We build test rigs to order, each for a single customer. A bedding laboratory wants a mattress wear tester: a machine that presses a body form into a bed and rolls it from side to side, as a sleeper turns.

1. We expect to build one a year.
2. It takes a twin bed, 990 x 1905 mm, from a bare mattress 100 mm thick to a mattress on a box spring, 275 mm in all. The bed must not creep sideways.
3. The load on the bed can be set from 700 to 890 N, divided between hips and chest, and is shown during the test.
4. Hips and chest each follow the bed as it wears, with up to 50 mm between them.
5. The form rolls through at least 60 degrees in all, six times over and back a minute, on covers with a friction of up to 0.5.
6. The heels can be set by hand over at least 60 mm.
7. A test runs up to 100,000 cycles unattended. Only full rolls count, and the rig stops at a preset number.
8. To change the bed, the form lifts at least 80 mm clear of it.
9. There is a stop button on each side of the bed. The form must not drop when stopped or when the air fails. Parts that rise under power pass fixed parts with at least 25 mm between them (ISO 13854, fingers).
10. The laboratory has 230 V mains and compressed air at 9 to 10 bar. The room is dry and heated.
11. It fits a floor space of 2.5 x 2.5 m under a 2.5 m ceiling, hoses included, and weighs at most 500 kg without the bed.

Our shop has welding, joinery, turning, 3D printing, sheet-metal work, milling and painting. Outside suppliers do casting, grinding, plating, moulding, heat treatment and gear cutting.

**Design reasoning**

**What the bed does to the machine**

At 890 N and a friction of 0.5 the cover drags sideways with 445 N, and reverses twice in each cycle. This drag, more than the weight, sizes the machine. The form hangs from a roll axis along the bed, and its skin lies about 0.43 m below that axis. Rolling against the drag takes 445 x 0.43 = 191 N m.

**Main choices**

| Question | Chosen | Rejected, and why |
|---|---|---|
| Load | Heavy form, partly lifted by air | Light form pushed down by air: a wrong pressure could overload the bed. A weight can't exceed itself, apart from friction |
| Press rods | Right through the cylinder, bushes 250 mm apart | One-ended rod guided by its piston: near the bottom its bearings are only about 25 mm apart |
| Roll drive | Air cylinder on a lever | Gearmotor on the axis: it needs its own torque limit, where air just stalls |
| Roll bore | 63 mm | 50 mm: 1,410 N x 0.112 m = 158 N m, under the 191 needed |
| Deck's side guidance | Two 40 mm columns | Lift screws alone: 111 N x 427 mm / 622 mm³ = 76 MPa, reversing in a thread root |

**Pressing hips and chest separately**

Two vertical cylinders stand 525 mm apart along the bed. About 99 kg hangs on their rods, some 975 N. Air under each piston takes part of it off: the area is 7,363 mm², so 10 mbar removes 7.4 N. At 90 and 25 mbar the bed gets 890 N; at 220 and 155 mbar, 700 N. Lift air at 1.2 bar gives 884 N a rod, against 510 N on the heavier one.

Each rod ends in a block with a spherical eye. The far eye can float 13 mm along its pin, so one rod can lead the other without racking. A tilt switch stops the rig at 7 degrees, a lead of 525 x tan 7° = 64 mm.

The far rod also carries the roll drive's reaction. Fully down, and without counting its guide rod's help, the drag gives it 191 + 222 N x 0.34 m = 266 N m at the lower bush. On 25 mm that is 173 MPa, so the rods are 42CrMo4. The piston's circlip groove then sees 266 x 212 / 249 = 226 N m, or 169 MPa on 23.9 mm, at a sharp notch: its fatigue has to be worked out before release. The lower bush sees 266 / 0.25 + 222 = 1,290 N, or 2.6 MPa.

**Rolling through 72 degrees**

The roll cylinder hangs from a bracket on the far rod and works on one shoulder, in the plane of the far eye, so it doesn't pitch the form. A stroke of 240 mm swings the form 36 degrees to each side. The lever falls from 252 to 112 mm.

At 8 bar the cylinder pulls 2,330 N and pushes 2,490 N. At the short lever that is 261 and 279 N m, against 191 for the cover. The leaning form's own weight, and the bed's upward push, which works against it, aren't in that sum yet, and have to be added. Friction in the press bushes takes part of what is left, so the margin is thin. An air cushion takes the fast end and a rubber bumper the slow one.

**Suiting thick and thin beds**

Both presses hang from an aluminium deck on four Tr24x5 screws. One chain joins their bronze nuts, and a handwheel lowers the deck by up to 250 mm, 5 mm a turn. The thread locks itself. The columns hang behind the presses and run through lined bushes in the deck. Each takes about 222 N x 422 mm = 94 N m, or 15 MPa.

A bare mattress would hang between the six load cells and rest partly on the frame, where its load isn't read. So an 18 mm birch plywood board lies on the cells under every bed. It spans 910 mm. If only 450 mm of its length bears each half of the load, it sags 445 x 910³ / (48 x 8,000 x 218,700) = 4 mm, and 6 mm is free above the cells' cables. Plywood creeps, though, and a full test lasts 278 hours: the sag after that has to be worked out, and may ask for a thicker board. The middle slats of the fences reach 7 mm down beside it, so it can't creep.

**A body of wood on steel**

For one form a year a mould is not worth making. Pine halves are routed and glued round steel spines, which also give useful weight. The legs hinge at the hip, and a knob on a threaded spindle sets the heels over 75 mm.

**Materials and processes**

| Pieces | Material | Process and what it asks |
|---|---|---|
| Posts, rails, headers | S235 tube and channel | Sawn, welded; headers drilled after welding, so that shrinkage doesn't move the nuts |
| Sleepers, fences | Pine | Sawn, screwed |
| Deck | 6061, 12 mm | Laser cut; seats for the column bushes bored in one set-up |
| Lift nuts | Phosphor bronze | Turned, single-point thread |
| Columns | S355 | Bright bar, ground |
| Cylinder ends, barrels | 6061 | Milled; tube honed and hard anodised |
| Press and roll rods | 42CrMo4 | Turned, ground, hard chromed; 20 degree lead-ins for seals |
| Rod blocks, roll bracket | S355 | Milled; laser cut and dowelled |
| Rod guards, their feet | Acetal, 6061 | Turned, bored from below; sawn, bored. The guards are plastic, so that the tail switches see only the rods |
| Strap, shoulder bar | 42CrMo4 plate | Laser cut, drilled |
| Carrier beam | S355 | Sawn, drilled, reamed |
| Links, studs | 42CrMo4 | Turned |
| Form | Pine | Routed, legs and torso in halves; enamelled |

**Bought parts, air and wiring**

Valves, regulators, rod ends, bearings, chain, lift screws, timer, relays, the bed board and six 1 kN load cells are bought. The cells lie under the board and feed an indicator on a front post.

Air enters through a filter and a dump valve, then loops over a mast on the deck with slack for its travel. Only the roll valve gets oiled air. Two rubber hoses follow the swinging cylinder. Control runs at 24 V.

A stop vents the presses. Spring-set catchers, rated at 5 kN, hold each rod from sinking without air. Two switches on the roll cylinder step the counter, so a part roll doesn't count.

**Assembly and service**

1. Weld the frame, set it on its sleepers, and fit the load cells and fences.
2. Build the presses, hang them under the deck, and lift the deck until its screws stand through the headers.
3. Fit nuts, chain and keepers. Push the columns up through their bushes and tighten them with the deck at the top.
4. Pipe the deck and fit the timer box. Then come blocks, the rod guards from above, bracket and guide rod, the form and the roll cylinder.
5. Connect hoses and wires, slide in the bed board and then the bed, and zero the indicator with the form lifted.

For new rod seals, the form comes off its pivots, the rod guard out through the header, the press off the deck and the rod block off its rod; the glands then unscrew. To change the bed, raise the form, press stop, and slide the bed out at the foot end, which takes about 2 m of free floor there.

**Check against the brief**

| Need | Verdict |
|---|---|
| One a year | Met: no moulds or castings to make |
| Bed 100 to 275 mm thick | Met: fences leave 5 mm a side, and stop any creep there. A bare mattress lies on the bed board, and takes 275 - 100 = 175 mm of the deck's 250 mm of travel |
| 700 to 890 N, shown | Mean load met by setting; its swing is open, and to be tested |
| 50 mm between hips and chest | Met: 64 mm |
| At least 60 degrees | 72 by geometry; at full load and a friction of 0.5 to be tested |
| Six cycles a minute | Timer set for it; at full load to be tested |
| Heels 60 mm | Met: 75 mm |
| 100,000 cycles | To be tested, after the sum for the rods' grooves |
| Full rolls counted, preset stop | Met: the switches lie within 9 mm of the stroke's ends |
| Form 80 mm clear | Met: with the roll axis raised to 991 mm, the skin 439 mm below it at the worst lean and the thickest bed's top at 468 mm on its board, about 84 mm |
| Stop on each side of the bed | Met, on the front posts |
| No drop without air | Met by the catchers, 5 kN against 510 N; to be proved on the rig |
| 25 mm gaps | Met: bare, the press rods' upper ends would rise through 40 mm holes in the headers with only 7.5 mm round them. So each runs in a closed guard over its whole stroke. The guards stand on the deck, at any height of it, and move through the headers only as it is wound by hand. Past the far press head 92 - 60 - 6.3 = 25.7 mm stays free as drawn; to be gauged on the rig |
| 230 V, 9 to 10 bar | Met: main regulator at 8 bar |
| 2.5 x 2.5 x 2.5 m | Met: about 2.3 x 2.2 m, 2.25 m high, with hoses. The 2 m for changing the bed come on top: the laboratory must say if it has them |
| 500 kg | About 473 kg estimated, 23 kg of it the bed board; to be weighed |

Weak spots:

- Friction in bushes and seals may swing the load between about 690 and 1,090 N in a cycle at a set 890 N. This is an estimate. We must ask the laboratory what swing it allows; for less, the presses need seals and bushes with lower friction.
- The roll needs the full 8 bar. On a cover with a friction above 0.5 it can stall, and perhaps at 0.5 itself: at a peak of 1,090 N that takes 1,090 x 0.5 x 0.43 = 234 N m of the 261, and the roll cylinder's seals take their share. If the full sum or the test shows a stall at 0.5, it needs a wider bore, or a steadier load, before release.
- The columns guide the deck sideways only; its tilt is left to the four screws, whose reversing load is still to be calculated.
- The height scale reads only the upper 150 mm of the travel. Below that, turns are counted.

design.py (build123d, millimetres) builds the pieces and their assembly, and ends with product, the parts list, where each made piece names the folder of its shop programs. Its other words: bodies: what moves as one, the first standing still; joins: how the copies of a body hold; joints: a tree, each at 0 in the pose drawn; after: joints that move first; holds_by: the pair that keeps a setting, or hand, or load; stops: copies that meet at the end of a range; loops: pins that close a linkage; couples: gears, screws, belts and cables; cables: drawn only; order: each copy with the way it comes from, and how far; show: about six seconds of the product at work; in_place: wound, tied or threaded where it sits; carries: the load of its use; yearly: how many are made in a year; spec: the ratings, loads, sizes and flows of such a product; drives: what moves each axis; tools: tool points with their payload. Part 1 of 5:

FILE: design.py
"""Mattress wear tester: two air cylinders press a wooden body form into a bed, a third rolls it from side to side."""
import math
from bisect import bisect
from functools import cache
from itertools import accumulate
from typing import NamedTuple

from build123d import *


# x runs across the bed, y from the feet to the shoulders; the near press cylinder stands on x = y = 0.
PX, NX, PY, NY, PZ, NZ = (1, 0, 0), (-1, 0, 0), (0, 1, 0), (0, -1, 0), (0, 0, 1), (0, 0, -1)
SIDES = (-1, 1)
COARSE = {4: 0.7, 5: 0.8, 6: 1, 8: 1.25, 10: 1.5, 12: 1.75, 16: 2}
CLEAR = {4: 4.5, 5: 5.5, 6: 6.6, 8: 9, 10: 11, 12: 13, 16: 17}
G18, G14, G12 = (9.73, 0.907), (13.16, 1.337), (20.96, 1.814)  # ISO 228 pipe threads G1/8, G1/4, G1/2: diameter, pitch
EDGE = 0.5  # lead-in on turned edges and at the mouths of tapped and reamed holes
LIP_SLOPE = math.tan(math.radians(20))  # of the lead-ins over which lip seals pass
FIT, TIGHT = 0.04, 0.03  # a fitted shank is so much under size; the reamer for a pressed pin or bearing is so much under size


class Drilling(NamedTuple):
    """A hole. depth is that of the full diameter; thread is the tapped length, sink the mouth's diameter, overrun how far the tap goes past an open end; a flat one is bored to a flat floor."""
    at: tuple
    along: tuple
    d: float
    depth: float
    thread: float = 0
    pitch: float = 0
    ream: bool = False
    sink: float = 0
    overrun: float = 0
    flat: bool = False

    @property
    def core(self):
        """The stock drill that makes it."""
        d = self.d - self.pitch - (0.3 if self.ream else 0)
        return round(d, 1) if d <= 13 else math.ceil(d * 2 - 1e-6) / 2 - (0.5 if self.ream else 0)


def drilled(at, along, d, depth, sink=0):
    return Drilling(at, along, d, depth, sink=sink)


def tapped(at, along, d, length, pitch=0, depth=0):
    pitch = pitch or COARSE[d]
    return Drilling(at, along, d, depth or math.ceil(length + 3 * pitch), length, pitch, sink=d + 2 * EDGE)


def tapped_through(at, along, d, length, pitch=0):
    pitch = pitch or COARSE[d]
    return Drilling(at, along, d, math.ceil(length + 4 * pitch), length, pitch, sink=d + 2 * EDGE, overrun=2.2 * pitch)


def reamed(at, along, d, depth):
    return Drilling(at, along, d, depth, ream=True, sink=d + 2 * EDGE)


def bored(at, along, d, depth):
    return Drilling(at, along, d, depth, sink=d + 2 * EDGE, flat=True)


class Bar(NamedTuple):
    """A sawn length of stock, from 0 along its axis."""
    axis: str
    section: dict
    length: float
    holes: list = []


class Plate(NamedTuple):
    """A cut plate on z = 0: corners (x, y) or (x, y, radius), cut holes (x, y, d), drilled holes."""
    thickness: float
    corners: list
    cut: list = []
    holes: list = []


class Round(NamedTuple):
    """A turned piece along z from 0: steps (d, length), a through bore, grooves outside and inside (root d, z, width), threads (d, pitch, tip z, shoulder z), holes,
    a bored seat (d, depth) in the upper end, a trapezoidal thread (d, pitch) that is cut through the bore, fillets in shoulders (z, radius),
    and lead-ins for seals on outer corners (z, length) and at both ends of the bore (length)."""
    steps: list
    bore: float = 0
    grooves: list = []
    inner_grooves: list = []
    threads: list = []
    holes: list = []
    seat: tuple = ()
    trapezoid: tuple = ()
    fillets: list = []
    leads: list = []
    bore_lead: float = 0

    @property
    def length(self):
        return sum(length for _, length in self.steps)

    @property
    def bore_length(self):
        return self.length - (self.seat[1] if self.seat else 0)

    def d_at(self, z):
        return self.steps[bisect(list(accumulate(length for _, length in self.steps)), z)][0]

    @property
    def reliefs(self):
        """The groove in which each thread ends at its shoulder."""
        widths = [3 if pitch <= 1.5 else 4 for _, pitch, _, _ in self.threads]
        return [(round(d - 1.5 * pitch, 1), root - (w if tip < root else 0), w) for (d, pitch, tip, root), w in zip(self.threads, widths)]

    @property
    def mouth(self):
        """Width and length of the chamfer at each end of the bore."""
        return (self.bore_lead * LIP_SLOPE, self.bore_lead) if self.bore_lead else (EDGE, EDGE)

    def corner(self, z):
        """Width and length of the chamfer on the outer corner at z."""
        special = [(at, length * LIP_SLOPE, length) for at, length in self.leads] + [(tip, *2 * [round(0.7 * pitch, 1)]) for _, pitch, tip, _ in self.threads]
        return next((size for at, *size in special if abs(at - z) < 1e-6), (EDGE, EDGE))

    @property
    def outline(self):
        """(radius, z) from the lower end to the upper, with every outer corner chamfered."""
        points, z = [], 0
        for k, (d, length) in enumerate(self.steps):
            below, above = self.steps[k - 1][0] if k else 0, self.steps[k + 1][0] if k + 1 < len(self.steps) else 0
            (w0, l0), (w1, l1) = self.corner(z), self.corner(z + length)
            points += [(d / 2 - w0, z), (d / 2, z + l0)] if d > below else [(d / 2, z)]
            z += length
            points += [(d / 2, z - l1), (d / 2 - w1, z)] if d > above else [(d / 2, z)]
        return points


def square(half):
    return [(x * half, y * half) for x, y in ((1, 1), (-1, 1), (-1, -1), (1, -1))]


def oblong(x0, x1, y0, y1, r=0):
    return [(x0, y0, r), (x1, y0, r), (x1, y1, r), (x0, y1, r)]


# ---------------------------------------------------------------- frame
LINK = 12.7  # pitch of the 08B roller chain
SCREW_X, FRONT_Y = 33.5 * LINK / 2, -20  # the four lift screws stand a whole chain of 180 links apart
REAR_Y = FRONT_Y + 43.5 * LINK
TUBE_W, TUBE_H, TUBE_WALL = 50, 100, 5
SLEEPER_W, SLEEPER_H, SLEEPER_Y = 70, 65, (-385, 285, 865)
BASE_TOP = SLEEPER_H + TUBE_H
POST_X = 975
INNER_X, OUTER_X = POST_X - TUBE_W / 2, POST_X + TUBE_W / 2
CROSS_Y, RAIL_Y, BED_RAIL_X, BED_RAIL_Y = (275, 855), (-130, 900), 455, -700
CELL_L, CELL_W, CELL_H, CELL_EAR, CELL_SCREW_X = 70, 34, 10, 4, 44  # the bed's board lies on six flat load cells, on the bed rails and the cross beams
HEADER_TOP, HEADER_W, HEADER_H, HEADER_WALL = 1645, 100, 50, 8
HEADER_Z = HEADER_TOP - HEADER_H
TIE_X, TIE_W, TIE_H = 460, 110, 40
POST_HOLE_Z, POST_HOLE_PITCH, POST_HOLES = 340, 50, 12
BACK_Y, BACK_Z, BACK_H, BACK_T, BACK_X = 815, 958, 110, 10, 1030
REST_Z, REST_LEG, BANK_Y, BANK_PITCH, BANK_TAIL = 1335, 30, 140, 60, 29
UPRIGHT = {"type": "box", "w": TUBE_W, "h": TUBE_H, "wall": TUBE_WALL, "r": 8}  # w and h as they lie for a bar along x or z
UPRIGHT_Y = {**UPRIGHT, "w": TUBE_H, "h": TUBE_W}

SLEEPER = Bar("X", {"type": "rect", "w": SLEEPER_W, "h": SLEEPER_H}, 2 * OUTER_X)
CROSS_BEAM = Bar("X", UPRIGHT, 2 * INNER_X, [tapped_through((INNER_X + side * BED_RAIL_X + s * CELL_SCREW_X, 0, TUBE_H / 2), NZ, 5, TUBE_WALL) for side in SIDES for s in SIDES]
                 + [drilled((INNER_X, 0, -TUBE_H / 2), PZ, 6, 7)])  # vent
BASE_RAIL = Bar("Y", UPRIGHT_Y, RAIL_Y[1] - RAIL_Y[0])
BED_RAIL = Bar("Y", UPRIGHT_Y, CROSS_Y[0] - TUBE_W / 2 - BED_RAIL_Y, [tapped_through((0, SLEEPER_Y[0] - BED_RAIL_Y + s * CELL_SCREW_X, TUBE_H / 2), NZ, 5, TUBE_WALL) for s in SIDES])
POST = Bar("Z", UPRIGHT, HEADER_Z - BASE_TOP, [drilled((TUBE_W / 2, 28, POST_HOLE_Z - BASE_TOP + k * POST_HOLE_PITCH), NX, 9, TUBE_W + 2) for k in range(POST_HOLES)])
HEADER_TIE = Bar("Y", {"type": "channel", "w": TIE_W, "h": TIE_H, "wall": HEADER_WALL}, REAR_Y - FRONT_Y + HEADER_W)
GUSSET = Plate(6, [(0, 0), (0, -210), (20, -210), (135, -75), (135, 0)])
CLEAT = Plate(6, oblong(0, 135, 0, 190, 5))
POST_LUG = Bar("Y", {"type": "angle", "w": 60, "h": 80, "wall": 8}, 90)
HOSE_REST = Bar("Y", {"type": "angle", "w": REST_LEG, "h": REST_LEG, "wall": 4}, REAR_Y - FRONT_Y + TUBE_H,
                [drilled((4, BANK_Y - FRONT_Y + TUBE_H / 2 + s * BANK_PITCH, 18), NX, CLEAR[6], 6) for s in SIDES])
STATION_Z, INDICATOR_Z, STATION_SCREW_AT = 1200, 1000, [(-22, -63), (22, 63)]  # pads for the control station, the load indicator, a second stop button and the air's service unit, on three of the posts
STATION_PLATE = Plate(10, oblong(-35, 35, -85, 85, 5), holes=[tapped_through((x, y, 10), NZ, 5, 10) for x, y in STATION_SCREW_AT])
BACK_SPACER_L = BACK_Y - REAR_Y - TUBE_H / 2
BACK_SPACER = Bar("Y", {"type": "round", "d": 45}, BACK_SPACER_L, [tapped((0, BACK_SPACER_L, 0), NY, 12, 25)])
BACK_BEAM = Bar("X", {"type": "rect", "w": BACK_T, "h": BACK_H}, 2 * BACK_X, [drilled((BACK_X + s * POST_X, BACK_T / 2, 0), NY, CLEAR[12], BACK_T + 2) for s in SIDES])

# ---------------------------------------------------------------- bed and fences
BED_W, BED_L, BED_Y, SPRING_H, MATTRESS_H, BED_CORNER, BED_EDGE = 990, 1905, -770, 120, 155, 90, 40
BED_BOARD_T = 18  # a plywood board on the load cells bears every bed, so that a bare mattress can't sag onto the frame
BED_Z = BASE_TOP + CELL_H + BED_BOARD_T
PALE_L = 765  # the mattress is in two sections: a short pale one under the legs, a long dark one under the trunk
FENCE_X, BOARD_T, BOARD_W = 500, 19, 100
PICKET_Y = [-230 + 290 * k for k in range(5)]
SLAT_Z = [126, 236, 366]  # the middle slats also keep the bed board from creeping
FENCE_Y, PICKET_Z = PICKET_Y[0] - BOARD_W / 2, SLAT_Z[0] - BOARD_W / 2
LUG_Z, LUG_T = (105, 145), 10  # the third and fifth pickets are bolted to steel lugs on the cross beams, and the first sleeper is screwed to lugs on the bed rails
BOARD_Y = {"type": "rect", "w": BOARD_W, "h": BOARD_T}
SLAT, SHORT_SLAT = (Bar("Y", BOARD_Y, length, [drilled((-BOARD_T / 2, y - FENCE_Y, 0), PX, 4.5, BOARD_T + 2, 8.5) for y in PICKET_Y[:count]])
                    for length, count in ((PICKET_Y[-1] - PICKET_Y[0] + BOARD_W, 5), (520, 2)))
PICKET = Bar("Z", {"type": "rect", "w": BOARD_T, "h": BOARD_W}, SLAT_Z[-1] - SLAT_Z[0] + BOARD_W + 6, [drilled((-BOARD_T / 2, 0, z - PICKET_Z), PX, 2.5, 16) for z in SLAT_Z])
BOLTED_PICKET = PICKET._replace(holes=PICKET.holes[1:] + [drilled((BOARD_T / 2, 0, z - PICKET_Z), NX, CLEAR[6], BOARD_T + 2) for z in LUG_Z])
BOLTED_Y = PICKET_Y[2::2]
SCREW_LUG = Plate(LUG_T, oblong(0, 80, -40, 40), holes=[drilled((BOARD_W / 2, s * (LUG_Z[1] - LUG_Z[0]) / 2, LUG_T), NZ, CLEAR[6], LUG_T + 2, 13.6) for s in SIDES])

# ---------------------------------------------------------------- A0, deck height
# The deck stands at its upper stop, where the raised shoulder is still more than a finger's 25 under the back beam
LIFT_D, LIFT_LEAD, LIFT_L, LIFT_DOWN, LIFT_UP = 24, 5, 700, 250, 0  # Tr24x5
LIFT_AT = [(-SCREW_X, FRONT_Y), (SCREW_X, FRONT_Y), (SCREW_X, REAR_Y), (-SCREW_X, REAR_Y)]  # the first carries the handwheel
DECK_TOP, DECK_T, DECK_X, DECK_Y, DECK_NUT_H = 1436, 12, 235, (-65, 655), 24
DECK_Z = DECK_TOP - DECK_T
TEETH, TOOTH_W, ROLLER_D = 26, 7.2, 8.5
CHAIN_R = TEETH * LINK / (2 * math.pi)
THRUST_BORE, THRUST_D, THRUST_H = 35, 52, 4  # AXK 3552 between two washers
NUT_D, NUT_FLANGE, HUB_D, HUB_H, NUT_PLAY, COLLAR_H, NUT_THREAD = 36, 3, 56, 19, 0.8, 14, 36
SPROCKET_Z = HEADER_TOP + THRUST_H + NUT_FLANGE
WHEEL_D, WHEEL_RIM, WHEEL_HUB_H, WHEEL_RIM_Z = 210, 27, 50, 30
KEEPER_W, KEEPER_T, KEEPER_SCREWS = 50, 12, 28
KEEPER_H, KEEPER_REACH, WHEEL_KEEPER_H, WHEEL_KEEPER_REACH = 40, 80, 94, 126  # height, and from the screw to the leg's outer face
KEEPER_WAY = (1, 1, 1, -1)  # the side of each screw on which its keeper stands
PLAY_SCREW_R, HUB_PLAY = 23, 0.2  # a set screw in each keeper is run down to the hub, so that the deck doesn't knock as the form rolls
GUARD_X, GUARD_L, GUARD_H, SLIPPER_L = -362, 64, 29, 26  # the slipper keeps the chain on the handwheel's sprocket
CHAIN_HALF, TENSIONER_D, TENSIONER_H, THROW = 5.8, 70, 18, 20  # an eccentric inside the front run pushes it out into free air, and takes up 8 of slack
TENSIONER_X, TENSIONER_Y = 70, FRONT_Y - CHAIN_R + CHAIN_HALF + TENSIONER_D / 2
TENSIONER = Round([(TENSIONER_D, TENSIONER_H)], holes=[drilled((0, -THROW, TENSIONER_H), NZ, CLEAR[8], TENSIONER_H + 2)])
# Two columns take the bed's drag off the screws. One hangs behind each press, from a lug on its header, through a bush in the deck
COLUMN_D, COLUMN_X, COLUMN_BACK, COLUMN_SPARE = 40, (-30, 0), 110, 12  # behind its header's middle; how far it stands out under the deck at the lower stop
COLUMN_AT = [(x, y + COLUMN_BACK) for x, y in zip(COLUMN_X, (FRONT_Y, REAR_Y))]
COLUMN_BUSH_D, COLUMN_BUSH_L, COLUMN_BUSH_RIM, COLUMN_BUSH_RIM_T = 44, 16, 53, 2  # flanged bush ISO 3547
# Each lug is tacked with its column plumb and the deck as the jig, then welded all round. The column floats in its seat until it is screwed tight, with the deck at the top
COLUMN_LUG_W, COLUMN_LUG_H, COLUMN_LUG_NOSE, COLUMN_SEAT_D, COLUMN_SEAT = 80, 35, 30, 42, 2
COLUMN_LUG_Z, COLUMN_REACH = HEADER_Z + HEADER_H / 2, COLUMN_BACK - HEADER_W / 2
COLUMN_LUG = Bar("Y", {"type": "rect", "w": COLUMN_LUG_H, "h": COLUMN_LUG_W}, COLUMN_REACH + COLUMN_LUG_NOSE,
                 [drilled((0, COLUMN_REACH, -COLUMN_LUG_H / 2), PZ, CLEAR[16], COLUMN_LUG_H + 1), bored((0, COLUMN_REACH, -COLUMN_LUG_H / 2), PZ, COLUMN_SEAT_D, COLUMN_SEAT)])
COLUMN_Z = DECK_Z - LIFT_DOWN - COLUMN_SPARE
COLUMN_L = COLUMN_LUG_Z - COLUMN_LUG_H / 2 + COLUMN_SEAT - COLUMN_Z
COLUMN = Round([(COLUMN_D - FIT, COLUMN_L)], holes=[tapped((0, 0, COLUMN_L), NZ, 16, 26)], leads=[(COLUMN_L, 2)])


def lift_nut(height):
    """The bronze nut under a keeper of that height; its thread is ISO 2904 Tr24x5."""
    body = height - KEEPER_T - THRUST_H - NUT_FLANGE - NUT_PLAY
    plain = HEADER_WALL + THRUST_H + NUT_FLANGE + body - NUT_THREAD
    return Round([(THRUST_BORE - 0.2, HEADER_WALL + THRUST_H), (THRUST_D, NUT_FLANGE), (NUT_D - 0.04, body)], LIFT_D,
                 seat=(LIFT_D + 2, plain) if plain > 0 else (), trapezoid=(LIFT_D, LIFT_LEAD))


def keeper(height, reach, nose):
    """An angle whose long leg lies over the nut: x runs from the upright leg to the screw, z down from the top."""
    return Bar("Y", {"type": "angle", "w": height, "h": reach + nose, "wall": KEEPER_T}, KEEPER_W,
               [drilled((reach, KEEPER_W / 2, 0), PZ, LIFT_D + 1, KEEPER_T + 2), tapped_through((reach - PLAY_SCREW_R, KEEPER_W / 2, 0), PZ, 6, KEEPER_T)]
               + [tapped((KEEPER_T / 2, (KEEPER_W + s * KEEPER_SCREWS) / 2, height), NZ, 6, 15) for s in SIDES])


LIFT_NUT, WHEEL_NUT = lift_nut(KEEPER_H), lift_nut(WHEEL_KEEPER_H)
KEEPER, WHEEL_KEEPER = keeper(KEEPER_H, KEEPER_REACH, 32), keeper(WHEEL_KEEPER_H, WHEEL_KEEPER_REACH, 45)
KEEPER_REACHES = [WHEEL_KEEPER_REACH] + 3 * [KEEPER_REACH]
KEEPER_SCREW_AT = [(x + way * (reach - KEEPER_T / 2), y + s * KEEPER_SCREWS / 2) for (x, y), way, reach in zip(LIFT_AT, KEEPER_WAY, KEEPER_REACHES) for s in SIDES]
GUARD_SCREW_X, SLIPPER_SCREW_Y = (GUARD_X + 14, GUARD_X + 44), (-10, 10)
GUARD = Bar("X", {"type": "rect", "w": 40, "h": GUARD_H}, GUARD_L, [tapped((x - GUARD_X, 0, -GUARD_H / 2), PZ, 6, 15) for x in GUARD_SCREW_X] + [tapped((GUARD_L, y, 6), NX, 5, 10) for y in SLIPPER_SCREW_Y])
SLIPPER = Bar("X", {"type": "rect", "w": 40, "h": GUARD_H}, SLIPPER_L, [drilled((SLIPPER_L, y, 6), NX, CLEAR[5], SLIPPER_L + 2, 11.4) for y in SLIPPER_SCREW_Y])

# ---------------------------------------------------------------- timer box
BOX_X, BOX_W, BOX_H, BOX_D, BOX_T, BOX_R, BOX_BACK, STAND_H = 674, 172, 188, 80, 1.5, 1.5, 25, 30
BOX_Z, BOX_SCREW_X, BOX_MID = HEADER_TOP + STAND_H + BOX_H / 2, (-55, 55), 40
BOX_UNITS = {"timer": (-34, 42, 30), "counter": (-34, -22, 14), "relay": (-34, -62, 10), "transformer": (46, -48, 20), "fuse": (46, 50, 12)}  # x, y, half the pitch of its screws
BOX_SCREW_AT = [(x + s * half, y) for x, y, half in BOX_UNITS.values() for s in SIDES]
EARTH_AT, FRAME_EARTH_AT = (24, 6), (830, 5)  # in the box and on the front header
CORD_Y, STATION_CABLE_Y, DECK_CABLE_Y, CORD_HOLE = 0, 50, -22, 16.5
GLANDS = [(PX, CORD_Y), (PX, STATION_CABLE_Y), (NX, DECK_CABLE_Y)]  # the wall's outward way, and the place along it
BOX_STAND = Bar("X", {"type": "rect", "w": 50, "h": STAND_H}, BOX_W, [drilled((BOX_W / 2 + x, 0, STAND_H / 2), NZ, CLEAR[6], STAND_H + 2) for x in BOX_SCREW_X])
CHASSIS = Plate(1.5, oblong(-BOX_W / 2 + 5, BOX_W / 2 - 5, -BOX_H / 2 + 5, BOX_H / 2 - 5, 3), [(x, y, CLEAR[4]) for x, y in [*BOX_SCREW_AT, EARTH_AT]])
LABEL = Plate(1, oblong(-38, 38, -13, 13, 1))

# ---------------------------------------------------------------- height scale and headers
# The scale stands on the deck, and a vernier hangs before it from the header. It reads the upper 150 of the travel; below that, the handwheel's turns are counted.
SCALE_AT, SCALE_W, SCALE_H, SCALE_FOOT, SCALE_T, SCALE_TICK, TICK_MARGIN, SCALE_SCREW = (216, 42), 32, 240, 30, 2, 10, 2, (8, 20)
VERNIER_X, VERNIER_W, VERNIER_L, VERNIER_SCREW_Z = SCALE_AT[0] - 6, 20, 130, (15, 35)  # z down from the header's top
VERNIER = Plate(SCALE_T, oblong(-VERNIER_W / 2, VERNIER_W / 2, -VERNIER_L, 0), [(0, -z, CLEAR[4]) for z in VERNIER_SCREW_Z])
VERNIER_TICKS = [TICK_MARGIN - VERNIER_L + 0.9 * SCALE_TICK * k for k in range(10)]
PRESS_Y, TAIL_HOLE, GUARD_HOLE = (0, 525), 30, 40  # the presses' tail rods rise through the deck, and inside closed guards through the headers
HEADER_SPARE_AT = [(x, FRONT_Y) for x in (455, 520, 545, 570)]  # screws close these spare tapped holes in the front header


def header_beam(y, press_y, clear, taps, more=()):
    """A channel, drawn back down: its y and z are turned over in the frame. taps: (x, y, d)."""
    spot = lambda x, y_: (x + OUTER_X, y - y_, 0)
    return Bar("X", {"type": "channel", "w": HEADER_W, "h": HEADER_H, "wall": HEADER_WALL}, 2 * OUTER_X,
               [drilled(spot(s * SCREW_X, y), PZ, THRUST_BORE, HEADER_WALL + 2) for s in SIDES] + [drilled(spot(*p), PZ, CLEAR[6], HEADER_WALL + 2) for p in clear]
               + [tapped_through(spot(*p), PZ, d, HEADER_WALL) for *p, d in taps] + [drilled(spot(0, press_y), PZ, GUARD_HOLE, HEADER_WALL + 2), *more])


FRONT_HEADER = header_beam(FRONT_Y, PRESS_Y[0], KEEPER_SCREW_AT[:4] + [(x, FRONT_Y) for x in GUARD_SCREW_X],
                           [(BOX_X + x, BOX_BACK - BOX_MID, 6) for x in BOX_SCREW_X] + [(*FRAME_EARTH_AT, 4), (TENSIONER_X, TENSIONER_Y - THROW, 8)] + [(*p, 5) for p in HEADER_SPARE_AT],
                           [tapped_through((VERNIER_X + OUTER_X, -HEADER_W / 2, z), PY, 4, HEADER_WALL) for z in VERNIER_SCREW_Z])
REAR_HEADER = header_beam(REAR_Y, PRESS_Y[1], KEEPER_SCREW_AT[4:], [])

# ---------------------------------------------------------------- A1 and A2, press cylinders; z from the underside of the head
# The drag of the bed bends the rods, so each runs right through its cylinder, in two PTFE-lined bushes 250 apart; the piston floats on its seals and never meets the bore.
BORE, BARREL_D, STROKE, PRESS_DOWN = 100, 110, 200, 35
BLOCK, BLOCK_H, SUNK, TIE_HALF, PISTON_H, ROD_D, FLANGE_T = 120, 45, 14, 46, 25, 25, 12
BLOCK_R, SEAT_PLAY, SEAT_LEAD, SEAT_CONE = 3, 0.2, 1, 60  # the O-rings enter their seats by a cone of this angle
SEAT_LEAD_L = SEAT_LEAD / math.tan(math.radians(SEAT_CONE / 2))
FLOOR = BLOCK_H - SUNK
CAP_Z = FLOOR + STROKE + PISTON_H - SUNK
HEAD_Z = DECK_Z - FLANGE_T - BLOCK_H - CAP_Z
PISTON_Z, PORT_Z, PORT_X, TIE_L, TIE_IN = FLOOR + PRESS_DOWN, 16, -36, 300, 21
GLAND_D, GLAND_SEAT, GLAND_T, GLAND_HALF, BUSH_D, BUSH_L = 70, 40, 8, 19, 28, 20
ROD_IN, ROD_TAP, BLOCK_TOP, CLIP_T = 25, 26, 918, 1.2  # each rod stands at its full diameter in a bored socket, and an M16 screw draws its faced end onto the floor
CATCHER_W, CATCHER_H, CATCHER_SCREW_AT = 60, 45, [(-22, 22), (22, -22)]  # on the deck, round each tail rod
TAIL_SWITCH_H, TAIL_SWITCH_SCREW_AT = 34, [(s * 8, -22) for s in SIDES]  # on each catcher; it loses the tail rod 9 before the stroke's end
TAIL_TURN = (0, 90)  # of each catcher with its switch; each rod is screwed tight with its cross hole turned as far, so that the switch never looks into it
# A closed guard stands on each catcher, over the tail rod's whole stroke. It is plastic, so that the switch doesn't see it, and cut away below for the switch.
# It comes from above, once the rod is screwed tight, and is held in a foot on the switch
ROD_GUARD_D, ROD_GUARD_BORE, ROD_GUARD_DEEP, ROD_GUARD_END, GUARD_FOOT_X, GUARD_FOOT_T = 34, 29, STROKE + 5, 6, 27, 10
ROD_GUARD = Round([(ROD_GUARD_D - FIT, ROD_GUARD_DEEP + ROD_GUARD_END)], holes=[bored((0, 0, 0), PZ, ROD_GUARD_BORE, ROD_GUARD_DEEP)])
GUARD_FOOT = Plate(GUARD_FOOT_T, oblong(-GUARD_FOOT_X, GUARD_FOOT_X, -CATCHER_W / 2, 24, 3), [(x, y, CLEAR[4]) for x, y in TAIL_SWITCH_SCREW_AT],
                   [bored((0, 0, GUARD_FOOT_T), NZ, ROD_GUARD_D, GUARD_FOOT_T + 0.5), tapped_through((GUARD_FOOT_X, 0, GUARD_FOOT_T / 2), NX, 6, GUARD_FOOT_X - ROD_GUARD_D / 2)])
FLANGE_SCREW_AT, RATING_PLATE_Z = [(x, s * TIE_HALF) for x in (-78, 78) for s in SIDES], 105
BARREL_SEAL_Z, PISTON_SEAL_Z = (7, STROKE + PISTON_H - 7), (7.5, 17.5)
ROD_Z = BLOCK_TOP - ROD_IN
ROD_L = DECK_TOP + CATCHER_H + PRESS_DOWN - ROD_Z
END_HOLES = [tapped((x, y, 0), PZ, 5, 14) for x, y in square(GLAND_HALF)] + [tapped((-BLOCK / 2, 0, PORT_Z), PX, G14[0], 12, G14[1], 30), drilled((PORT_X, 0, FLOOR), NZ, 8, FLOOR - PORT_Z)]
HEAD_HOLES = [tapped((x, y, BLOCK_H), NZ, 10, TIE_IN + 2) for x, y in square(TIE_HALF)] + END_HOLES
CAP_HOLES = [drilled((x, y, BLOCK_H), NZ, CLEAR[10], BLOCK_H + 2) for x, y in square(TIE_HALF)] + END_HOLES
BARREL = Round([(BARREL_D, STROKE + PISTON_H)], BORE, [(BARREL_D - 4, z - 1.65, 3.3) for z in BARREL_SEAL_Z], bore_lead=3.5)
PISTON = Round([(50, 1), (BORE - 0.8, PISTON_H - 2), (50, 1)], ROD_D, [(BORE - 10, z - 3, 6) for z in PISTON_SEAL_Z])
PISTON_CLIP = (23.9, HEAD_Z + PISTON_Z + PISTON_H - ROD_Z, 1.3)  # DIN 471 groove: the piston is bonded on the rod against this circlip
PRESS_ROD = Round([(ROD_D - 0.06, ROD_L)], grooves=[PISTON_CLIP], leads=[(0, 2.5), (ROD_L, 3.5)],
                  holes=[tapped((0, 0, 0), PZ, 16, ROD_TAP)] + [drilled((s * ROD_D / 2, 0, ROD_L - 15), (-s, 0, 0), 8, ROD_D / 2 + 1, 11.5) for s in SIDES])  # cross hole for a tommy bar
WIPER_Z, ROD_SEAL_Z, GLAND_SEAL_Z = 3.5, 11.5, 28
GLAND = Round([(GLAND_D, GLAND_T), (GLAND_SEAT - 0.05, FLOOR - 2)], ROD_D + 0.5, [(GLAND_SEAT - 4, GLAND_SEAL_Z - 1.65, 3.3)], [(ROD_D + 6, WIPER_Z - 1.5, 3), (ROD_D + 6, ROD_SEAL_Z - 2.5, 5)],
              holes=[drilled((x, y, 0), PZ, CLEAR[5], GLAND_T + 2, 11.4) for x, y in square(GLAND_HALF)], seat=(BUSH_D, BUSH_L))
FLANGE = Plate(FLANGE_T, oblong(-95, 95, DECK_Y[0], -DECK_Y[0], 3), [(x, y, 20) for x, y in square(TIE_HALF)] + [(0, 0, GLAND_D + 2)],
               [drilled((*p, FLANGE_T), NZ, CLEAR[8], FLANGE_T + 2) for p in FLANGE_SCREW_AT])

# ---------------------------------------------------------------- A4, rod blocks and pivots; y from the rod, z from the roll axis
AXIS_Z, LEAN = 826, 36  # the form hangs from this height and swings so far to each side
# The eyes are rod ends, ISO 12240-4 series K, on ISO 7379 shoulder screws. They hang on the rods' own axes, so that the drag can't twist a rod.
# The near ball is held between a washer and a spacer. The far one floats 13 along its pin, so that a rod can lead the other by 110 without racking; the tilt switch stops both at 64.
PIN_D, PIN_L, EYE_D, EYE_W, EYE_BALL, EYE_BALL_W, EYE_REACH, EYE_THREAD = 20, 40, 50, 18, 34.9, 25, 78, (20, 1.5)
PIVOT_RING_D, PIVOT_WASHER_T = 28, 2
PIVOT_SPACER = Round([(PIVOT_RING_D, PIN_L - PIVOT_WASHER_T - EYE_BALL_W - 0.2)], PIN_D + 0.2)
ROD_BLOCK_W, BLOCK_FRONT, BLOCK_BACK, ROD_BLOCK_R, LAP_Z, WAIST_Z = 58, -18, 37, 22, 30, 20
ROD_BLOCK_H, LAP_Y, ROD_SCREW_Z = BLOCK_TOP - AXIS_Z, EYE_BALL_W / 2 + PIVOT_WASHER_T, 50
GAUGE_BAR_Y, GAUGE_BAR_Z, GAUGE_BAR_IN, GAUGE_NUT_H = 23, 42, 20, 24
BLOCK_SCREW_AT, BLOCK_DOWEL_AT, DOWEL_D, DOWEL_L, DOWEL_IN = [(s * 18, z) for z in (76, 22) for s in SIDES], [(0, 76), (0, 22)], 8, 28, 12
ROD_BLOCK_HOLES = ([drilled((0, 0, ROD_BLOCK_H), NZ, CLEAR[16], ROD_BLOCK_H - LAP_Z + 1), bored((0, 0, ROD_BLOCK_H), NZ, ROD_D, ROD_IN), Drilling((0, 0, LAP_Z), PZ, 25, ROD_SCREW_Z - LAP_Z, flat=True),
                    tapped_through((0, LAP_Y, 0), PY, 16, BLOCK_BACK - LAP_Y), tapped((-ROD_BLOCK_W / 2, GAUGE_BAR_Y, GAUGE_BAR_Z), PX, 16, GAUGE_BAR_IN + 3)]
                   + [tapped((x, BLOCK_BACK, z), NY, 10, 14.5, depth=17) for x, z in BLOCK_SCREW_AT] + [reamed((x, BLOCK_BACK, z), NY, DOWEL_D, DOWEL_IN + 2) for x, z in BLOCK_DOWEL_AT])
GAUGE_BAR = Round([(16, 290)], threads=[(16, COARSE[16], 0, GAUGE_BAR_IN + GAUGE_NUT_H + 6)])  # the sinkage is measured on it
# What rises past a press head stays a finger's 25 away from it (ISO 13854): the back plate stands off on two sleeves, and the roll bracket on a spacer
BACK_SCREW_AT, BACK_SLEEVE_L = BLOCK_SCREW_AT[::2], 50
BACK_PLATE = Plate(8, oblong(-81, -2, 5, 114, 4), [(x, z, CLEAR[10]) for x, z in BACK_SCREW_AT])
BACK_PLATE_Y = BLOCK_BACK + BACK_SLEEVE_L + BACK_PLATE.thickness
SPACER_Z, SPACER_H, SPACER_L = 49, 78, 55
BRACKET_SPACER = Bar("Y", {"type": "rect", "w": SPACER_H, "h": ROD_BLOCK_W, "r": 2}, SPACER_L,
                     [drilled((x, 0, z - SPACER_Z), PY, CLEAR[10], SPACER_L + 1) for x, z in BLOCK_SCREW_AT] + [reamed((x, 0, z - SPACER_Z), PY, DOWEL_D, SPACER_L + 2) for x, z in BLOCK_DOWEL_AT])

# ---------------------------------------------------------------- A3, roll bracket and cylinder; the bracket's x and y are x and z from the roll axis, and its back lies on z = 0
# The cylinder works in the plane of the far eye, so it rolls the form without pitching it. The bracket stands behind it, clear of its swing when one rod leads.
BRACKET_Y, BRACKET_T, DOUBLER_T = PRESS_Y[1] + BLOCK_BACK + SPACER_L, 25, 5
ROLL_Y, ROLL_PIN, ROLL_EYE = PRESS_Y[1], (224, 338), (181, -188)
TOP_T, CHEEK_T, CHEEK_H = 20, 10, 22
BRACKET_TOP = ROLL_PIN[1] + CHEEK_H + TOP_T
GUIDE_X, GUIDE_D, GUIDE_L, GUIDE_HALF = 108, 30, 765, 21
# The guide rod stands in a block that is dowelled behind the bracket, as the bracket is on the rod block. Its bushing aligns itself, and is screwed down with the rods raised
GUIDE_BLOCK_W, GUIDE_BLOCK_D, GUIDE_BLOCK_H = 48, 50, 82
GUIDE_Y, GUIDE_BLOCK_Z = BRACKET_Y + BRACKET_T + DOUBLER_T + GUIDE_BLOCK_D / 2, 250
GUIDE_SCREW_AT, GUIDE_DOWEL_AT = ([(GUIDE_X + s * 16, GUIDE_BLOCK_Z + z) for z in heights for s in SIDES] for heights in ((10, 46), (28,)))
GUIDE_BLOCK = Bar("Z", {"type": "rect", "w": GUIDE_BLOCK_W, "h": GUIDE_BLOCK_D, "r": 2}, GUIDE_BLOCK_H,
                  [drilled((0, 0, GUIDE_BLOCK_H), NZ, CLEAR[16], GUIDE_BLOCK_H + 1), bored((0, 0, GUIDE_BLOCK_H), NZ, GUIDE_D + 0.02, ROD_IN)]
                  + [drilled((x - GUIDE_X, -GUIDE_BLOCK_D / 2, z - GUIDE_BLOCK_Z), PY, CLEAR[8], GUIDE_BLOCK_D + 1) for x, z in GUIDE_SCREW_AT]
                  + [reamed((x - GUIDE_X, -GUIDE_BLOCK_D / 2, z - GUIDE_BLOCK_Z), PY, DOWEL_D, DOWEL_IN + 2) for x, z in GUIDE_DOWEL_AT])
GUIDE_ROD = Round([(GUIDE_D, GUIDE_L)], holes=[tapped((0, 0, 0), PZ, 16, ROD_TAP)])
DOUBLER_SCREW_AT, SPARE_HOLE_AT = [(98, 112), (98, 200)], [(140, 159), (140, 214)]  # screws close the spare tapped holes, here and in the switch rail
# The switch rail is strapped to the bracket's edge, and rises with it.
RAIL_X, RAIL_W, RAIL_T, RAIL_Z, RAIL_L, RAIL_SPARE_Z = 56, 22, 12, 139, 200, (216, 274, 327)
RAIL_STRAP_Z, RAIL_STRAP_SCREW_X = (152, 246), (RAIL_X, 89)
SWITCH_RAIL = Bar("Z", {"type": "rect", "w": RAIL_W, "h": RAIL_T}, RAIL_L, [tapped_through((0, -RAIL_T / 2, z - RAIL_Z), PY, d, RAIL_T) for d, heights in ((6, RAIL_STRAP_Z), (5, RAIL_SPARE_Z)) for z in heights])
RAIL_STRAP = Plate(3, oblong(RAIL_X - RAIL_W / 2, 100, -14, 14, 2), [(x, 0, CLEAR[6]) for x in RAIL_STRAP_SCREW_X])
BRACKET_STRAP_AT = [(RAIL_STRAP_SCREW_X[1], z) for z in RAIL_STRAP_Z]
BRACKET = Plate(BRACKET_T, [(-29, 10, 2), (26, 10, 6), (104, 55, 4), (146, 330, 12), (220, 330, 4), (220, BRACKET_TOP, 2), (82, BRACKET_TOP, 2), (82, 304, 6),
                            (RAIL_X + RAIL_W / 2, 292, 6), (RAIL_X + RAIL_W / 2, 134, 12), (29, 88, 6), (-29, 88, 2)],
                holes=[drilled((*p, 0), PZ, CLEAR[10], BRACKET_T + 2) for p in BLOCK_SCREW_AT] + [reamed((*p, 0), PZ, DOWEL_D - TIGHT, BRACKET_T + 2) for p in BLOCK_DOWEL_AT]
                + [tapped((*p, 0), PZ, 8, 12, depth=14) for p in GUIDE_SCREW_AT] + [reamed((*p, 0), PZ, DOWEL_D - TIGHT, DOWEL_IN + 1) for p in GUIDE_DOWEL_AT]
                + [tapped((*p, 0), PZ, 6, 12.5, depth=14.5) for p in DOUBLER_SCREW_AT] + [tapped_through((*p, BRACKET_T), NZ, 6, BRACKET_T) for p in BRACKET_STRAP_AT])
WEB_SUNK, WEBS = 2, [oblong(101, 165, 66, 342, 10), oblong(31, 83, 66, 134, 10), oblong(31, 120, -5, 52, 10)]  # the web and the two gussets lie behind the faces of the upright and the rib
DOUBLER = Plate(DOUBLER_T, [(83, 91, 2), (152, 91, 2), (152, 270, 3), (200, 290, 4), (200, 350, 2), (83, 350, 2)],
                holes=[drilled((*p, 0), PZ, CLEAR[6], DOUBLER_T + 2, 13.6) for p in DOUBLER_SCREW_AT] + [drilled((*p, 0), PZ, CLEAR[8], DOUBLER_T + 2) for p in GUIDE_SCREW_AT + GUIDE_DOWEL_AT]
                + [tapped_through((*p, 0), PZ, 5, DOUBLER_T) for p in SPARE_HOLE_AT])
TOP_PLATE = Plate(TOP_T, [(119, ROLL_Y - 30, 2), (252, ROLL_Y - 30, 2), (252, ROLL_Y + 30, 20), (218, BRACKET_Y), (101, BRACKET_Y)])  # it lies level, and is welded to the bracket's head
# Two cheeks under it hold the cylinder's pin in double shear. The pin's nut clamps the ball and a cone spacer to the rear cheek; its thick end slides in the front one.
TANG_BALL, TANG_T, TANG_RING_D, TANG_RING_W, R_PIN_D = 18, 10, 22, 7, 12  # spherical plain bearing GE 12 ES
CONE_H, R_JOURNAL_D, R_PIN_PROUD, R_PIN_TAIL = 4, 16, 10, 18
CLEVIS_HALF = TANG_T / 2 + CONE_H + CHEEK_T
FRONT_CHEEK, REAR_CHEEK = (Plate(CHEEK_T, [(-18, CHEEK_H), (-12, -13, 12), (12, -13, 12), (18, CHEEK_H)], holes=[reamed((0, 0, CHEEK_T), NZ, d, CHEEK_T + 2)]) for d in (R_JOURNAL_D, R_PIN_D))
R_PIN_L = R_PIN_PROUD + 2 * CLEVIS_HALF - 1 + R_PIN_TAIL
CYLINDER_PIN = Round([(R_JOURNAL_D - FIT, R_PIN_PROUD + CHEEK_T + CONE_H), (R_PIN_D - FIT, TANG_T + CONE_H + CHEEK_T - 1), (10, R_PIN_TAIL)], threads=[(10, COARSE[10], R_PIN_L, R_PIN_L - R_PIN_TAIL)],
                     holes=[drilled((-R_JOURNAL_D / 2, 0, R_PIN_PROUD - 4), PX, 5, R_JOURNAL_D + 2)])

# The roll cylinder hangs along -z from its pin
# The form arrives fast where the lever is short: there the piston's spigot enters a cushion seal, and the last air leaves by a small bleed. A rubber bumper takes the slow end.
R_BORE, R_BARREL_D, R_BARREL_L, R_PISTON_H, R_ROD_D, R_BLOCK, R_SUNK, R_TIE_HALF = 63, 68, 264, 19, 16, 74, 8, 28
TANG_R, R_CAP_H, R_HEAD_H, R_GLAND_D, R_NOSE, ROD_END_L, ROD_END_W = 16, 22, 24, 25, 16, 50, 16
R_BLOCK_R, R_COLLAR_SEAT = 9, (29.5, 5)
CUSHION_D, CUSHION_L, BLEED_D, BLEED_X, BUMPER_D, BUMPER_T, FEED_X = 19, 14, 1, 25, 30, 2, 21
R_PISTON_BOSS = 2  # it stops the seal short of the barrel's lead-in, as the bumper does at the other end
R_SPIGOT_L = CUSHION_L - 0.5 + R_PISTON_BOSS
R_FLOOR = -TANG_R - R_CAP_H + R_SUNK
R_HEAD_FLOOR = R_FLOOR - R_BARREL_L
R_HEAD_Z = R_HEAD_FLOOR + R_SUNK - R_HEAD_H
R_CAP_PORT, R_HEAD_PORT, R_TIE_L, R_TIE_IN = -TANG_R - 7, 7.5, 295, 12
R_CAP_HOLES = ([tapped((x, y, R_FLOOR - R_SUNK), PZ, 6, R_TIE_IN + 2) for x, y in square(R_TIE_HALF)]
               + [tapped((R_BLOCK / 2, 0, R_CAP_PORT), NX, G18[0], 9, G18[1], 20), drilled((FEED_X, 0, R_FLOOR), PZ, 5, R_CAP_PORT - R_FLOOR), reamed((0, -TANG_T / 2, 0), PY, TANG_RING_D - TIGHT, TANG_T + 2)])
R_HEAD_HOLES = ([drilled((x, y, R_HEAD_H), NZ, CLEAR[6], R_HEAD_H + 2) for x, y in square(R_TIE_HALF)]
                + [tapped((R_BLOCK / 2, 0, R_HEAD_PORT), NX, G18[0], 9, G18[1], 15), drilled((R_BLOCK / 2, 0, R_HEAD_PORT), NX, 4, R_BLOCK / 2 - 10),
                   drilled((BLEED_X, 0, R_HEAD_H - R_SUNK), NZ, BLEED_D, 5), reamed((0, 0, R_HEAD_H - R_SUNK - R_COLLAR_SEAT[1]), NZ, R_GLAND_D, R_HEAD_H - R_SUNK)])
R_BARREL_SEAL_Z, R_ROD_SEAL_Z, R_GLAND_SEAL_Z, CUSHION_SEAL_Z = (4, R_BARREL_L - 4), 6.5, R_NOSE + 2.5, R_NOSE + 13
R_PISTON_SEAL_Z, BAND_Z, BAND_W, BAND_T, BAND_ROOT = (R_SPIGOT_L + 3.5, R_SPIGOT_L + R_PISTON_H - 3.5), R_SPIGOT_L + R_PISTON_H / 2, 5, 1.5, R_BORE - 8
R_SWITCH_Z = (R_FLOOR - R_SUNK - 12, R_HEAD_FLOOR + R_SUNK + 12)  # reed switches behind the barrel, for the magnet under the piston's wear band
R_BARREL = Round([(R_BARREL_D, R_BARREL_L)], R_BORE, [(R_BARREL_D - 2, z - 1, 2) for z in R_BARREL_SEAL_Z], bore_lead=2.8)
R_PISTON = Round([(CUSHION_D, CUSHION_L - 0.5), (40, R_PISTON_BOSS), (R_BORE - 0.6, R_PISTON_H)], grooves=[(R_BORE - 8, z - 2, 4) for z in R_PISTON_SEAL_Z] + [(BAND_ROOT, BAND_Z - BAND_W / 2, BAND_W)],
                 holes=[tapped((0, 0, 0), PZ, 12, 23, depth=27)], leads=[(0, 2)])
R_GLAND = Round([(R_GLAND_D - 0.06, R_NOSE + R_HEAD_H - R_SUNK - R_COLLAR_SEAT[1]), (R_COLLAR_SEAT[0] - 0.5, R_COLLAR_SEAT[1] - 0.2)], R_ROD_D,
                [(R_GLAND_D - 2.4, R_GLAND_SEAL_Z - 1, 2)], [(R_ROD_D + 4, R_ROD_SEAL_Z - 1.65, 3.3), (CUSHION_D + 5, CUSHION_SEAL_Z - 1.5, 3)],
                holes=[drilled((R_GLAND_D / 2, 0, R_NOSE + R_HEAD_PORT), NX, 4, 5)], seat=(CUSHION_D + 1, CUSHION_L))  # a slip fit, bonded in with its hole at the port


def shoulder_eye(lean):
    """x and z of the roll rod's eye from the roll axis."""
    (u, w), a = ROLL_EYE, math.radians(lean)
    return u * math.cos(a) - w * math.sin(a), u * math.sin(a) + w * math.cos(a)


R_SHUT, R_LEVEL, R_OPEN = (math.dist(ROLL_PIN, shoulder_eye(lean)) for lean in (LEAN, 0, -LEAN))
R_TILT = math.degrees(math.asin((shoulder_eye(LEAN)[0] - ROLL_PIN[0]) / R_SHUT))
R_ROD_BODY, R_ROD_END, R_ROD_IN = 258, 31, 20
R_ROD = Round([(12, R_ROD_END), (R_ROD_D - 0.08, R_ROD_BODY), (12, R_ROD_IN)], threads=[(12, COARSE[12], 0, R_ROD_END), (12, COARSE[12], R_ROD_END + R_ROD_BODY + R_ROD_IN, R_ROD_END + R_ROD_BODY)],
              leads=[(R_ROD_END, 2.5)])

# ---------------------------------------------------------------- carrier and A5; from here on x and z turn with the form, and z is from the roll axis
STRAP_TOP, STRAP_T, STRAP_W, STRAP_WIDE, STRAP_TIP, BEAM_W, BEAM_H = -111, 15, 45, 80, 72, 30, 50
BEAM_TOP = STRAP_TOP - STRAP_T
BEAM_Z = BEAM_TOP - BEAM_H
ARM_Y, BEAM_END, STRAP_END, HIP_Y, CHEST_Y, FOOT_Y = -540, 200, 745, 165, 715, -650

LINK_Y, STRAP_SCREW_Y = PRESS_Y, (-505, 110)
ARM_W, ARM_D, ARM_TOP, ARM_PLATE_T, ARM_PLATE_Y, CORBEL_D, CORBEL_H = 30, 40, 82, 12, -695, 22, 45
ARM_SCREW_Z, ARM_PLATE_SCREW_Y, CORBEL_SCREW_Y = (BEAM_Z + 12, BEAM_Z + 32), (ARM_Y - 11, ARM_Y - 31), ARM_Y - ARM_D - CORBEL_D / 2
LEGS_MID, TORSO_MID, SPINE_T, SPINE_W, SPINE_Y, STUD_D, STUD_TOE = -312, -330, 20, 40, (-722, 230), 20, 13
SHOULDER_X, SHOULDER_Y, SHOULDER_BAR_TOP, SHOULDER_BAR_T, LUG_W, LUG_L = 160, (655, 770), -219, 20, 25, 50
LUG_Y = ROLL_Y + ROD_END_W / 2 + CONE_H  # its face; a cone spacer on each side of the rod end's ball lets the form pitch by 13 degrees
LUG_BOLT_Y, LUG_PIN_Y, KEY_D = (11, 39), 25, 6  # from that face; spring pins key the lug and the chest stud
SHANK = 18  # the links and the hip stud bend on plain shanks in reamed holes; the beam alone locates the hip stud
HIP_FLANGE_H, HIP_FILLET, SHANK_FILLET = 6, 3, 2  # the hip stud is drawn against the steel beam by a flange of the beam's width, with a fillet on each side
TILT_Y, TILT_SCREW_X, TILT_H = LINK_Y[1] + 36, 14, 14  # the tilt switch on the strap
FOOT_DOWN, FOOT_UP, SPINDLE_TOP, COUPLING_TOP, COUPLING_L, COUPLING_W, COUPLING_PIN, FOOT_STUD_IN = 50, 25, 145, 35, 72, 32, 18, 22
KNOB_Z, KNOB_JOURNAL, SADDLE_L, SADDLE_W, SADDLE_FLOOR = 75, 24, 45, 41, 10
CHEST_KEY_Y, FOOT_KEY_Y = [s * 13.5 for s in SIDES], [s * 23 for s in SIDES]
STRAP_EDGE = [(STRAP_W / 2, ARM_Y, 2), (STRAP_W / 2, BEAM_END, 200), (STRAP_WIDE / 2, LINK_Y[1], 200), (STRAP_TIP / 2, STRAP_END, 20)]
STRAP = Plate(STRAP_T, STRAP_EDGE + [(-x, y, r) for x, y, r in STRAP_EDGE[::-1]],
              holes=[hole((0, y, STRAP_T), NZ, d, STRAP_T + 2) for hole, d, places in ((drilled, CLEAR[8], STRAP_SCREW_Y), (reamed, SHANK, LINK_Y), (drilled, CLEAR[16], [HIP_Y, CHEST_Y]),
                                                                                       (drilled, KEY_D, [CHEST_Y + y for y in CHEST_KEY_Y])) for y in places]
              + [tapped((s * TILT_SCREW_X, TILT_Y, STRAP_T), NZ, 4, 7.5) for s in SIDES])
BEAM = Bar("Y", {"type": "rect", "w": BEAM_H, "h": BEAM_W}, BEAM_END - ARM_Y,
           [tapped((0, y - ARM_Y, BEAM_H / 2), NZ, 8, 17) for y in STRAP_SCREW_Y] + [tapped((0, LINK_Y[0] - ARM_Y, BEAM_H / 2), NZ, 16, 31)]
           + [reamed((0, HIP_Y - ARM_Y, -BEAM_H / 2), PZ, SHANK, BEAM_H + 2)._replace(sink=SHANK + 2 * SHANK_FILLET + 0.5)]
           + [tapped((0, LINK_Y[0] + 14 - ARM_Y, -BEAM_H / 2), PZ, 6, 12)] + [tapped((0, 0, z - BEAM_Z - BEAM_H / 2), PY, 8, 17) for z in ARM_SCREW_Z])
SADDLE_GAP, SADDLE_TOP = BEAM_W + 0.4, BEAM_H - 0.5
SADDLE_HOLES = [drilled((0, 14, -SADDLE_FLOOR), PZ, CLEAR[6], SADDLE_FLOOR + 2)]
LINK_TOP, LINK_IN, LINK_D, LINK_COLLAR, LINK_WAIST, EYE_NUT_H = -42, 28, 30, 6, (22, 16), 10
LINK_L, LINK_WAIST_Z = LINK_TOP - BEAM_TOP + LINK_IN, LINK_IN + STRAP_T + LINK_COLLAR
LINK_ROD = Round([(16, LINK_IN + 1), (SHANK - FIT, STRAP_T - 1), (LINK_D, LINK_TOP - STRAP_TOP)], grooves=[(LINK_WAIST[0], LINK_WAIST_Z, LINK_WAIST[1])], threads=[(16, COARSE[16], 0, LINK_IN + 1)],
                 holes=[tapped((0, 0, LINK_L), NZ, EYE_THREAD[0], EYE_REACH + LINK_TOP + 1, EYE_THREAD[1], EYE_REACH + LINK_TOP + 4),
                        drilled((0, -LINK_WAIST[0] / 2, LINK_WAIST_Z + LINK_WAIST[1] / 2), PY, 6, LINK_WAIST[0] + 2)])
LINK_BLOCK = Bar("Z", {"type": "rect", "w": 32, "h": 45}, 46, [tapped((0, 0, 46), NZ, 16, LINK_IN + 3)])
ARM_CLEAT_T, ARM_CLEAT_H, ARM_CLEAT_SCREW_Z = 10, 40, (18, 32)  # it stands on the strap and backs the arm
ARM_CLEAT = Bar("Z", {"type": "rect", "w": ARM_W, "h": ARM_CLEAT_T}, ARM_CLEAT_H, [drilled((0, ARM_CLEAT_T / 2, z), NY, CLEAR[5], ARM_CLEAT_T + 2, 11.4) for z in ARM_CLEAT_SCREW_Z])
FOOT_ARM = Bar("Z", {"type": "rect", "w": ARM_W, "h": ARM_D}, ARM_TOP - BEAM_Z, [drilled((0, -ARM_D / 2, z - BEAM_Z), PY, CLEAR[8], ARM_D + 2, 18) for z in ARM_SCREW_Z]
               + [tapped((0, y - ARM_Y + ARM_D / 2, ARM_TOP - BEAM_Z), NZ, 8, 20) for y in ARM_PLATE_SCREW_Y] + [tapped((0, ARM_D / 2, STRAP_TOP + z - BEAM_Z), NY, 5, 12) for z in ARM_CLEAT_SCREW_Z])
ARM_PLATE = Bar("Y", {"type": "rect", "w": ARM_PLATE_T, "h": STRAP_W}, ARM_Y - ARM_PLATE_Y, [reamed((0, FOOT_Y - ARM_PLATE_Y, ARM_PLATE_T / 2), NZ, KNOB_JOURNAL, ARM_PLATE_T + 2)]
                + [drilled((0, y - ARM_PLATE_Y, ARM_PLATE_T / 2), NZ, CLEAR[8], ARM_PLATE_T + 2, 18) for y in (*ARM_PLATE_SCREW_Y, CORBEL_SCREW_Y)]
                + [tapped_through((-STRAP_W / 2, FOOT_Y - ARM_PLATE_Y, 0), PX, 6, 11)])  # a nylon-tipped screw brakes the knob
CORBEL = Bar("Z", {"type": "rect", "w": ARM_W, "h": CORBEL_D}, CORBEL_H, [tapped((0, 0, CORBEL_H), NZ, 8, 20), tapped((ARM_W / 2, 0, CORBEL_H - 10), NX, 5, 7.3, depth=8.6)])
KNOB_THREAD = SPINDLE_TOP - FOOT_DOWN - KNOB_Z
KNOB = Round([(KNOB_JOURNAL - 0.06, ARM_TOP + ARM_PLATE_T - KNOB_Z), (30, 28), (55, 32), (72, 16)], grooves=[(22.9, ARM_TOP - KNOB_Z - 1.5, 1.3)],
             holes=[tapped_through((0, 0, 0), PZ, 16, KNOB_THREAD)])
KNOB_BORE = 21  # the stop washer on the spindle's tail runs in it
SPINDLE_Z, SPINDLE_HEAD, TAIL_L, TAIL_IN = COUPLING_PIN - 10, KNOB_Z - FOOT_UP - COUPLING_PIN + 10, 80, 13
SPINDLE_L = SPINDLE_TOP - SPINDLE_Z
SPINDLE = Round([(STUD_D, SPINDLE_HEAD), (16, SPINDLE_L - SPINDLE_HEAD)], threads=[(16, COARSE[16], SPINDLE_L, SPINDLE_HEAD)],
                holes=[tapped((0, 0, SPINDLE_L), NZ, 8, TAIL_IN + 2), reamed((-STUD_D / 2, 0, 10), PX, 8.1, STUD_D + 2)])
COUPLING = Bar("Z", {"type": "rect", "w": COUPLING_W, "h": COUPLING_W}, COUPLING_L,
               [drilled((0, 0, COUPLING_L), NZ, 20.5, 29), tapped((0, 0, 0), PZ, 16, FOOT_STUD_IN + 3), reamed((-COUPLING_W / 2, 0, COUPLING_L - COUPLING_TOP + COUPLING_PIN), PX, 8 - TIGHT, COUPLING_W + 2),
                tapped_through((0, -COUPLING_W / 2, 12), PY, 6, 9)])
STUD_PIVOT = reamed((-STUD_D / 2, 0, STUD_TOE), PX, 10.1, STUD_D + 2)
FOOT_STUD_L, HIP_STUD_L, CAP_NUT_L = COUPLING_TOP - COUPLING_L - LEGS_MID + STUD_TOE, BEAM_Z - HIP_FLANGE_H - LEGS_MID + STUD_TOE, 43
FOOT_NECK_L, FOOT_COLLAR = 34, (24, 20)  # from the coupling down to the foot stud's collar; its d and length
FOOT_STUD = Round([(STUD_D, FOOT_STUD_L - FOOT_NECK_L - FOOT_COLLAR[1]), FOOT_COLLAR, (STUD_D, FOOT_NECK_L), (16, FOOT_STUD_IN)], threads=[(16, COARSE[16], FOOT_STUD_L + FOOT_STUD_IN, FOOT_STUD_L)], holes=[STUD_PIVOT])
HIP_SHANK_L, HIP_THREAD_L, HIP_COLLAR_Z, HIP_COLLAR_D, HIP_COLLAR_H = BEAM_H - 2, STRAP_T + 22, 90, 32, 14  # a collar on the stud stands over its well in the hips
HIP_THREAD_Z = HIP_STUD_L + HIP_FLANGE_H + HIP_SHANK_L
HIP_STUD = Round([(STUD_D, HIP_STUD_L), (BEAM_W, HIP_FLANGE_H), (SHANK - FIT, HIP_SHANK_L), (16, HIP_THREAD_L)], threads=[(16, COARSE[16], HIP_THREAD_Z + HIP_THREAD_L, HIP_THREAD_Z)], holes=[STUD_PIVOT],
                 fillets=[(HIP_STUD_L, HIP_FILLET), (HIP_STUD_L + HIP_FLANGE_H, SHANK_FILLET)])
CAP_NUT_D, CAP_NUT_FLATS, CAP_NUT_FLAT_L = 26, 22, 16
CAP_NUT = Round([(CAP_NUT_D, CAP_NUT_L)], holes=[tapped((0, 0, 0), PZ, 16, 23, depth=27)])
SPINE_TOP, SLEEVE_L, PILLAR_D, CHEST_D, CHEST_FOOT, CHEST_COLLAR, CHEST_WAIST = TORSO_MID + SPINE_T / 2, 32, 28, 38, (56, 10), 13, 51
CHEST_L, SHOULDER_L = BEAM_TOP - SLEEVE_L - SPINE_TOP, SHOULDER_BAR_TOP - SHOULDER_BAR_T - SPINE_TOP
CHEST_STUD = Round([CHEST_FOOT, (CHEST_D, CHEST_L - CHEST_FOOT[1])], grooves=[(PILLAR_D, CHEST_L - CHEST_COLLAR - CHEST_WAIST, CHEST_WAIST)],
                   holes=[drilled((0, 0, z), along, CLEAR[16], CHEST_L / 2 + 1) for z, along in ((0, PZ), (CHEST_L, NZ))]
                   + [drilled((0, y, CHEST_L), NZ, KEY_D, 9) for y in CHEST_KEY_Y] + [drilled((0, y, 0), PZ, KEY_D, CHEST_FOOT[1] + 1) for y in FOOT_KEY_Y])
CHEST_SLEEVE = Round([(CHEST_D, SLEEVE_L)], holes=[drilled((0, y, SLEEVE_L), NZ, d, SLEEVE_L + 2) for y, d in ((0, CLEAR[16]), *((y, KEY_D) for y in CHEST_KEY_Y))])
SHOULDER_STUD = Round([(PILLAR_D, SHOULDER_L)], holes=[drilled((0, 0, SHOULDER_L), NZ, CLEAR[16], SHOULDER_L + 2)])
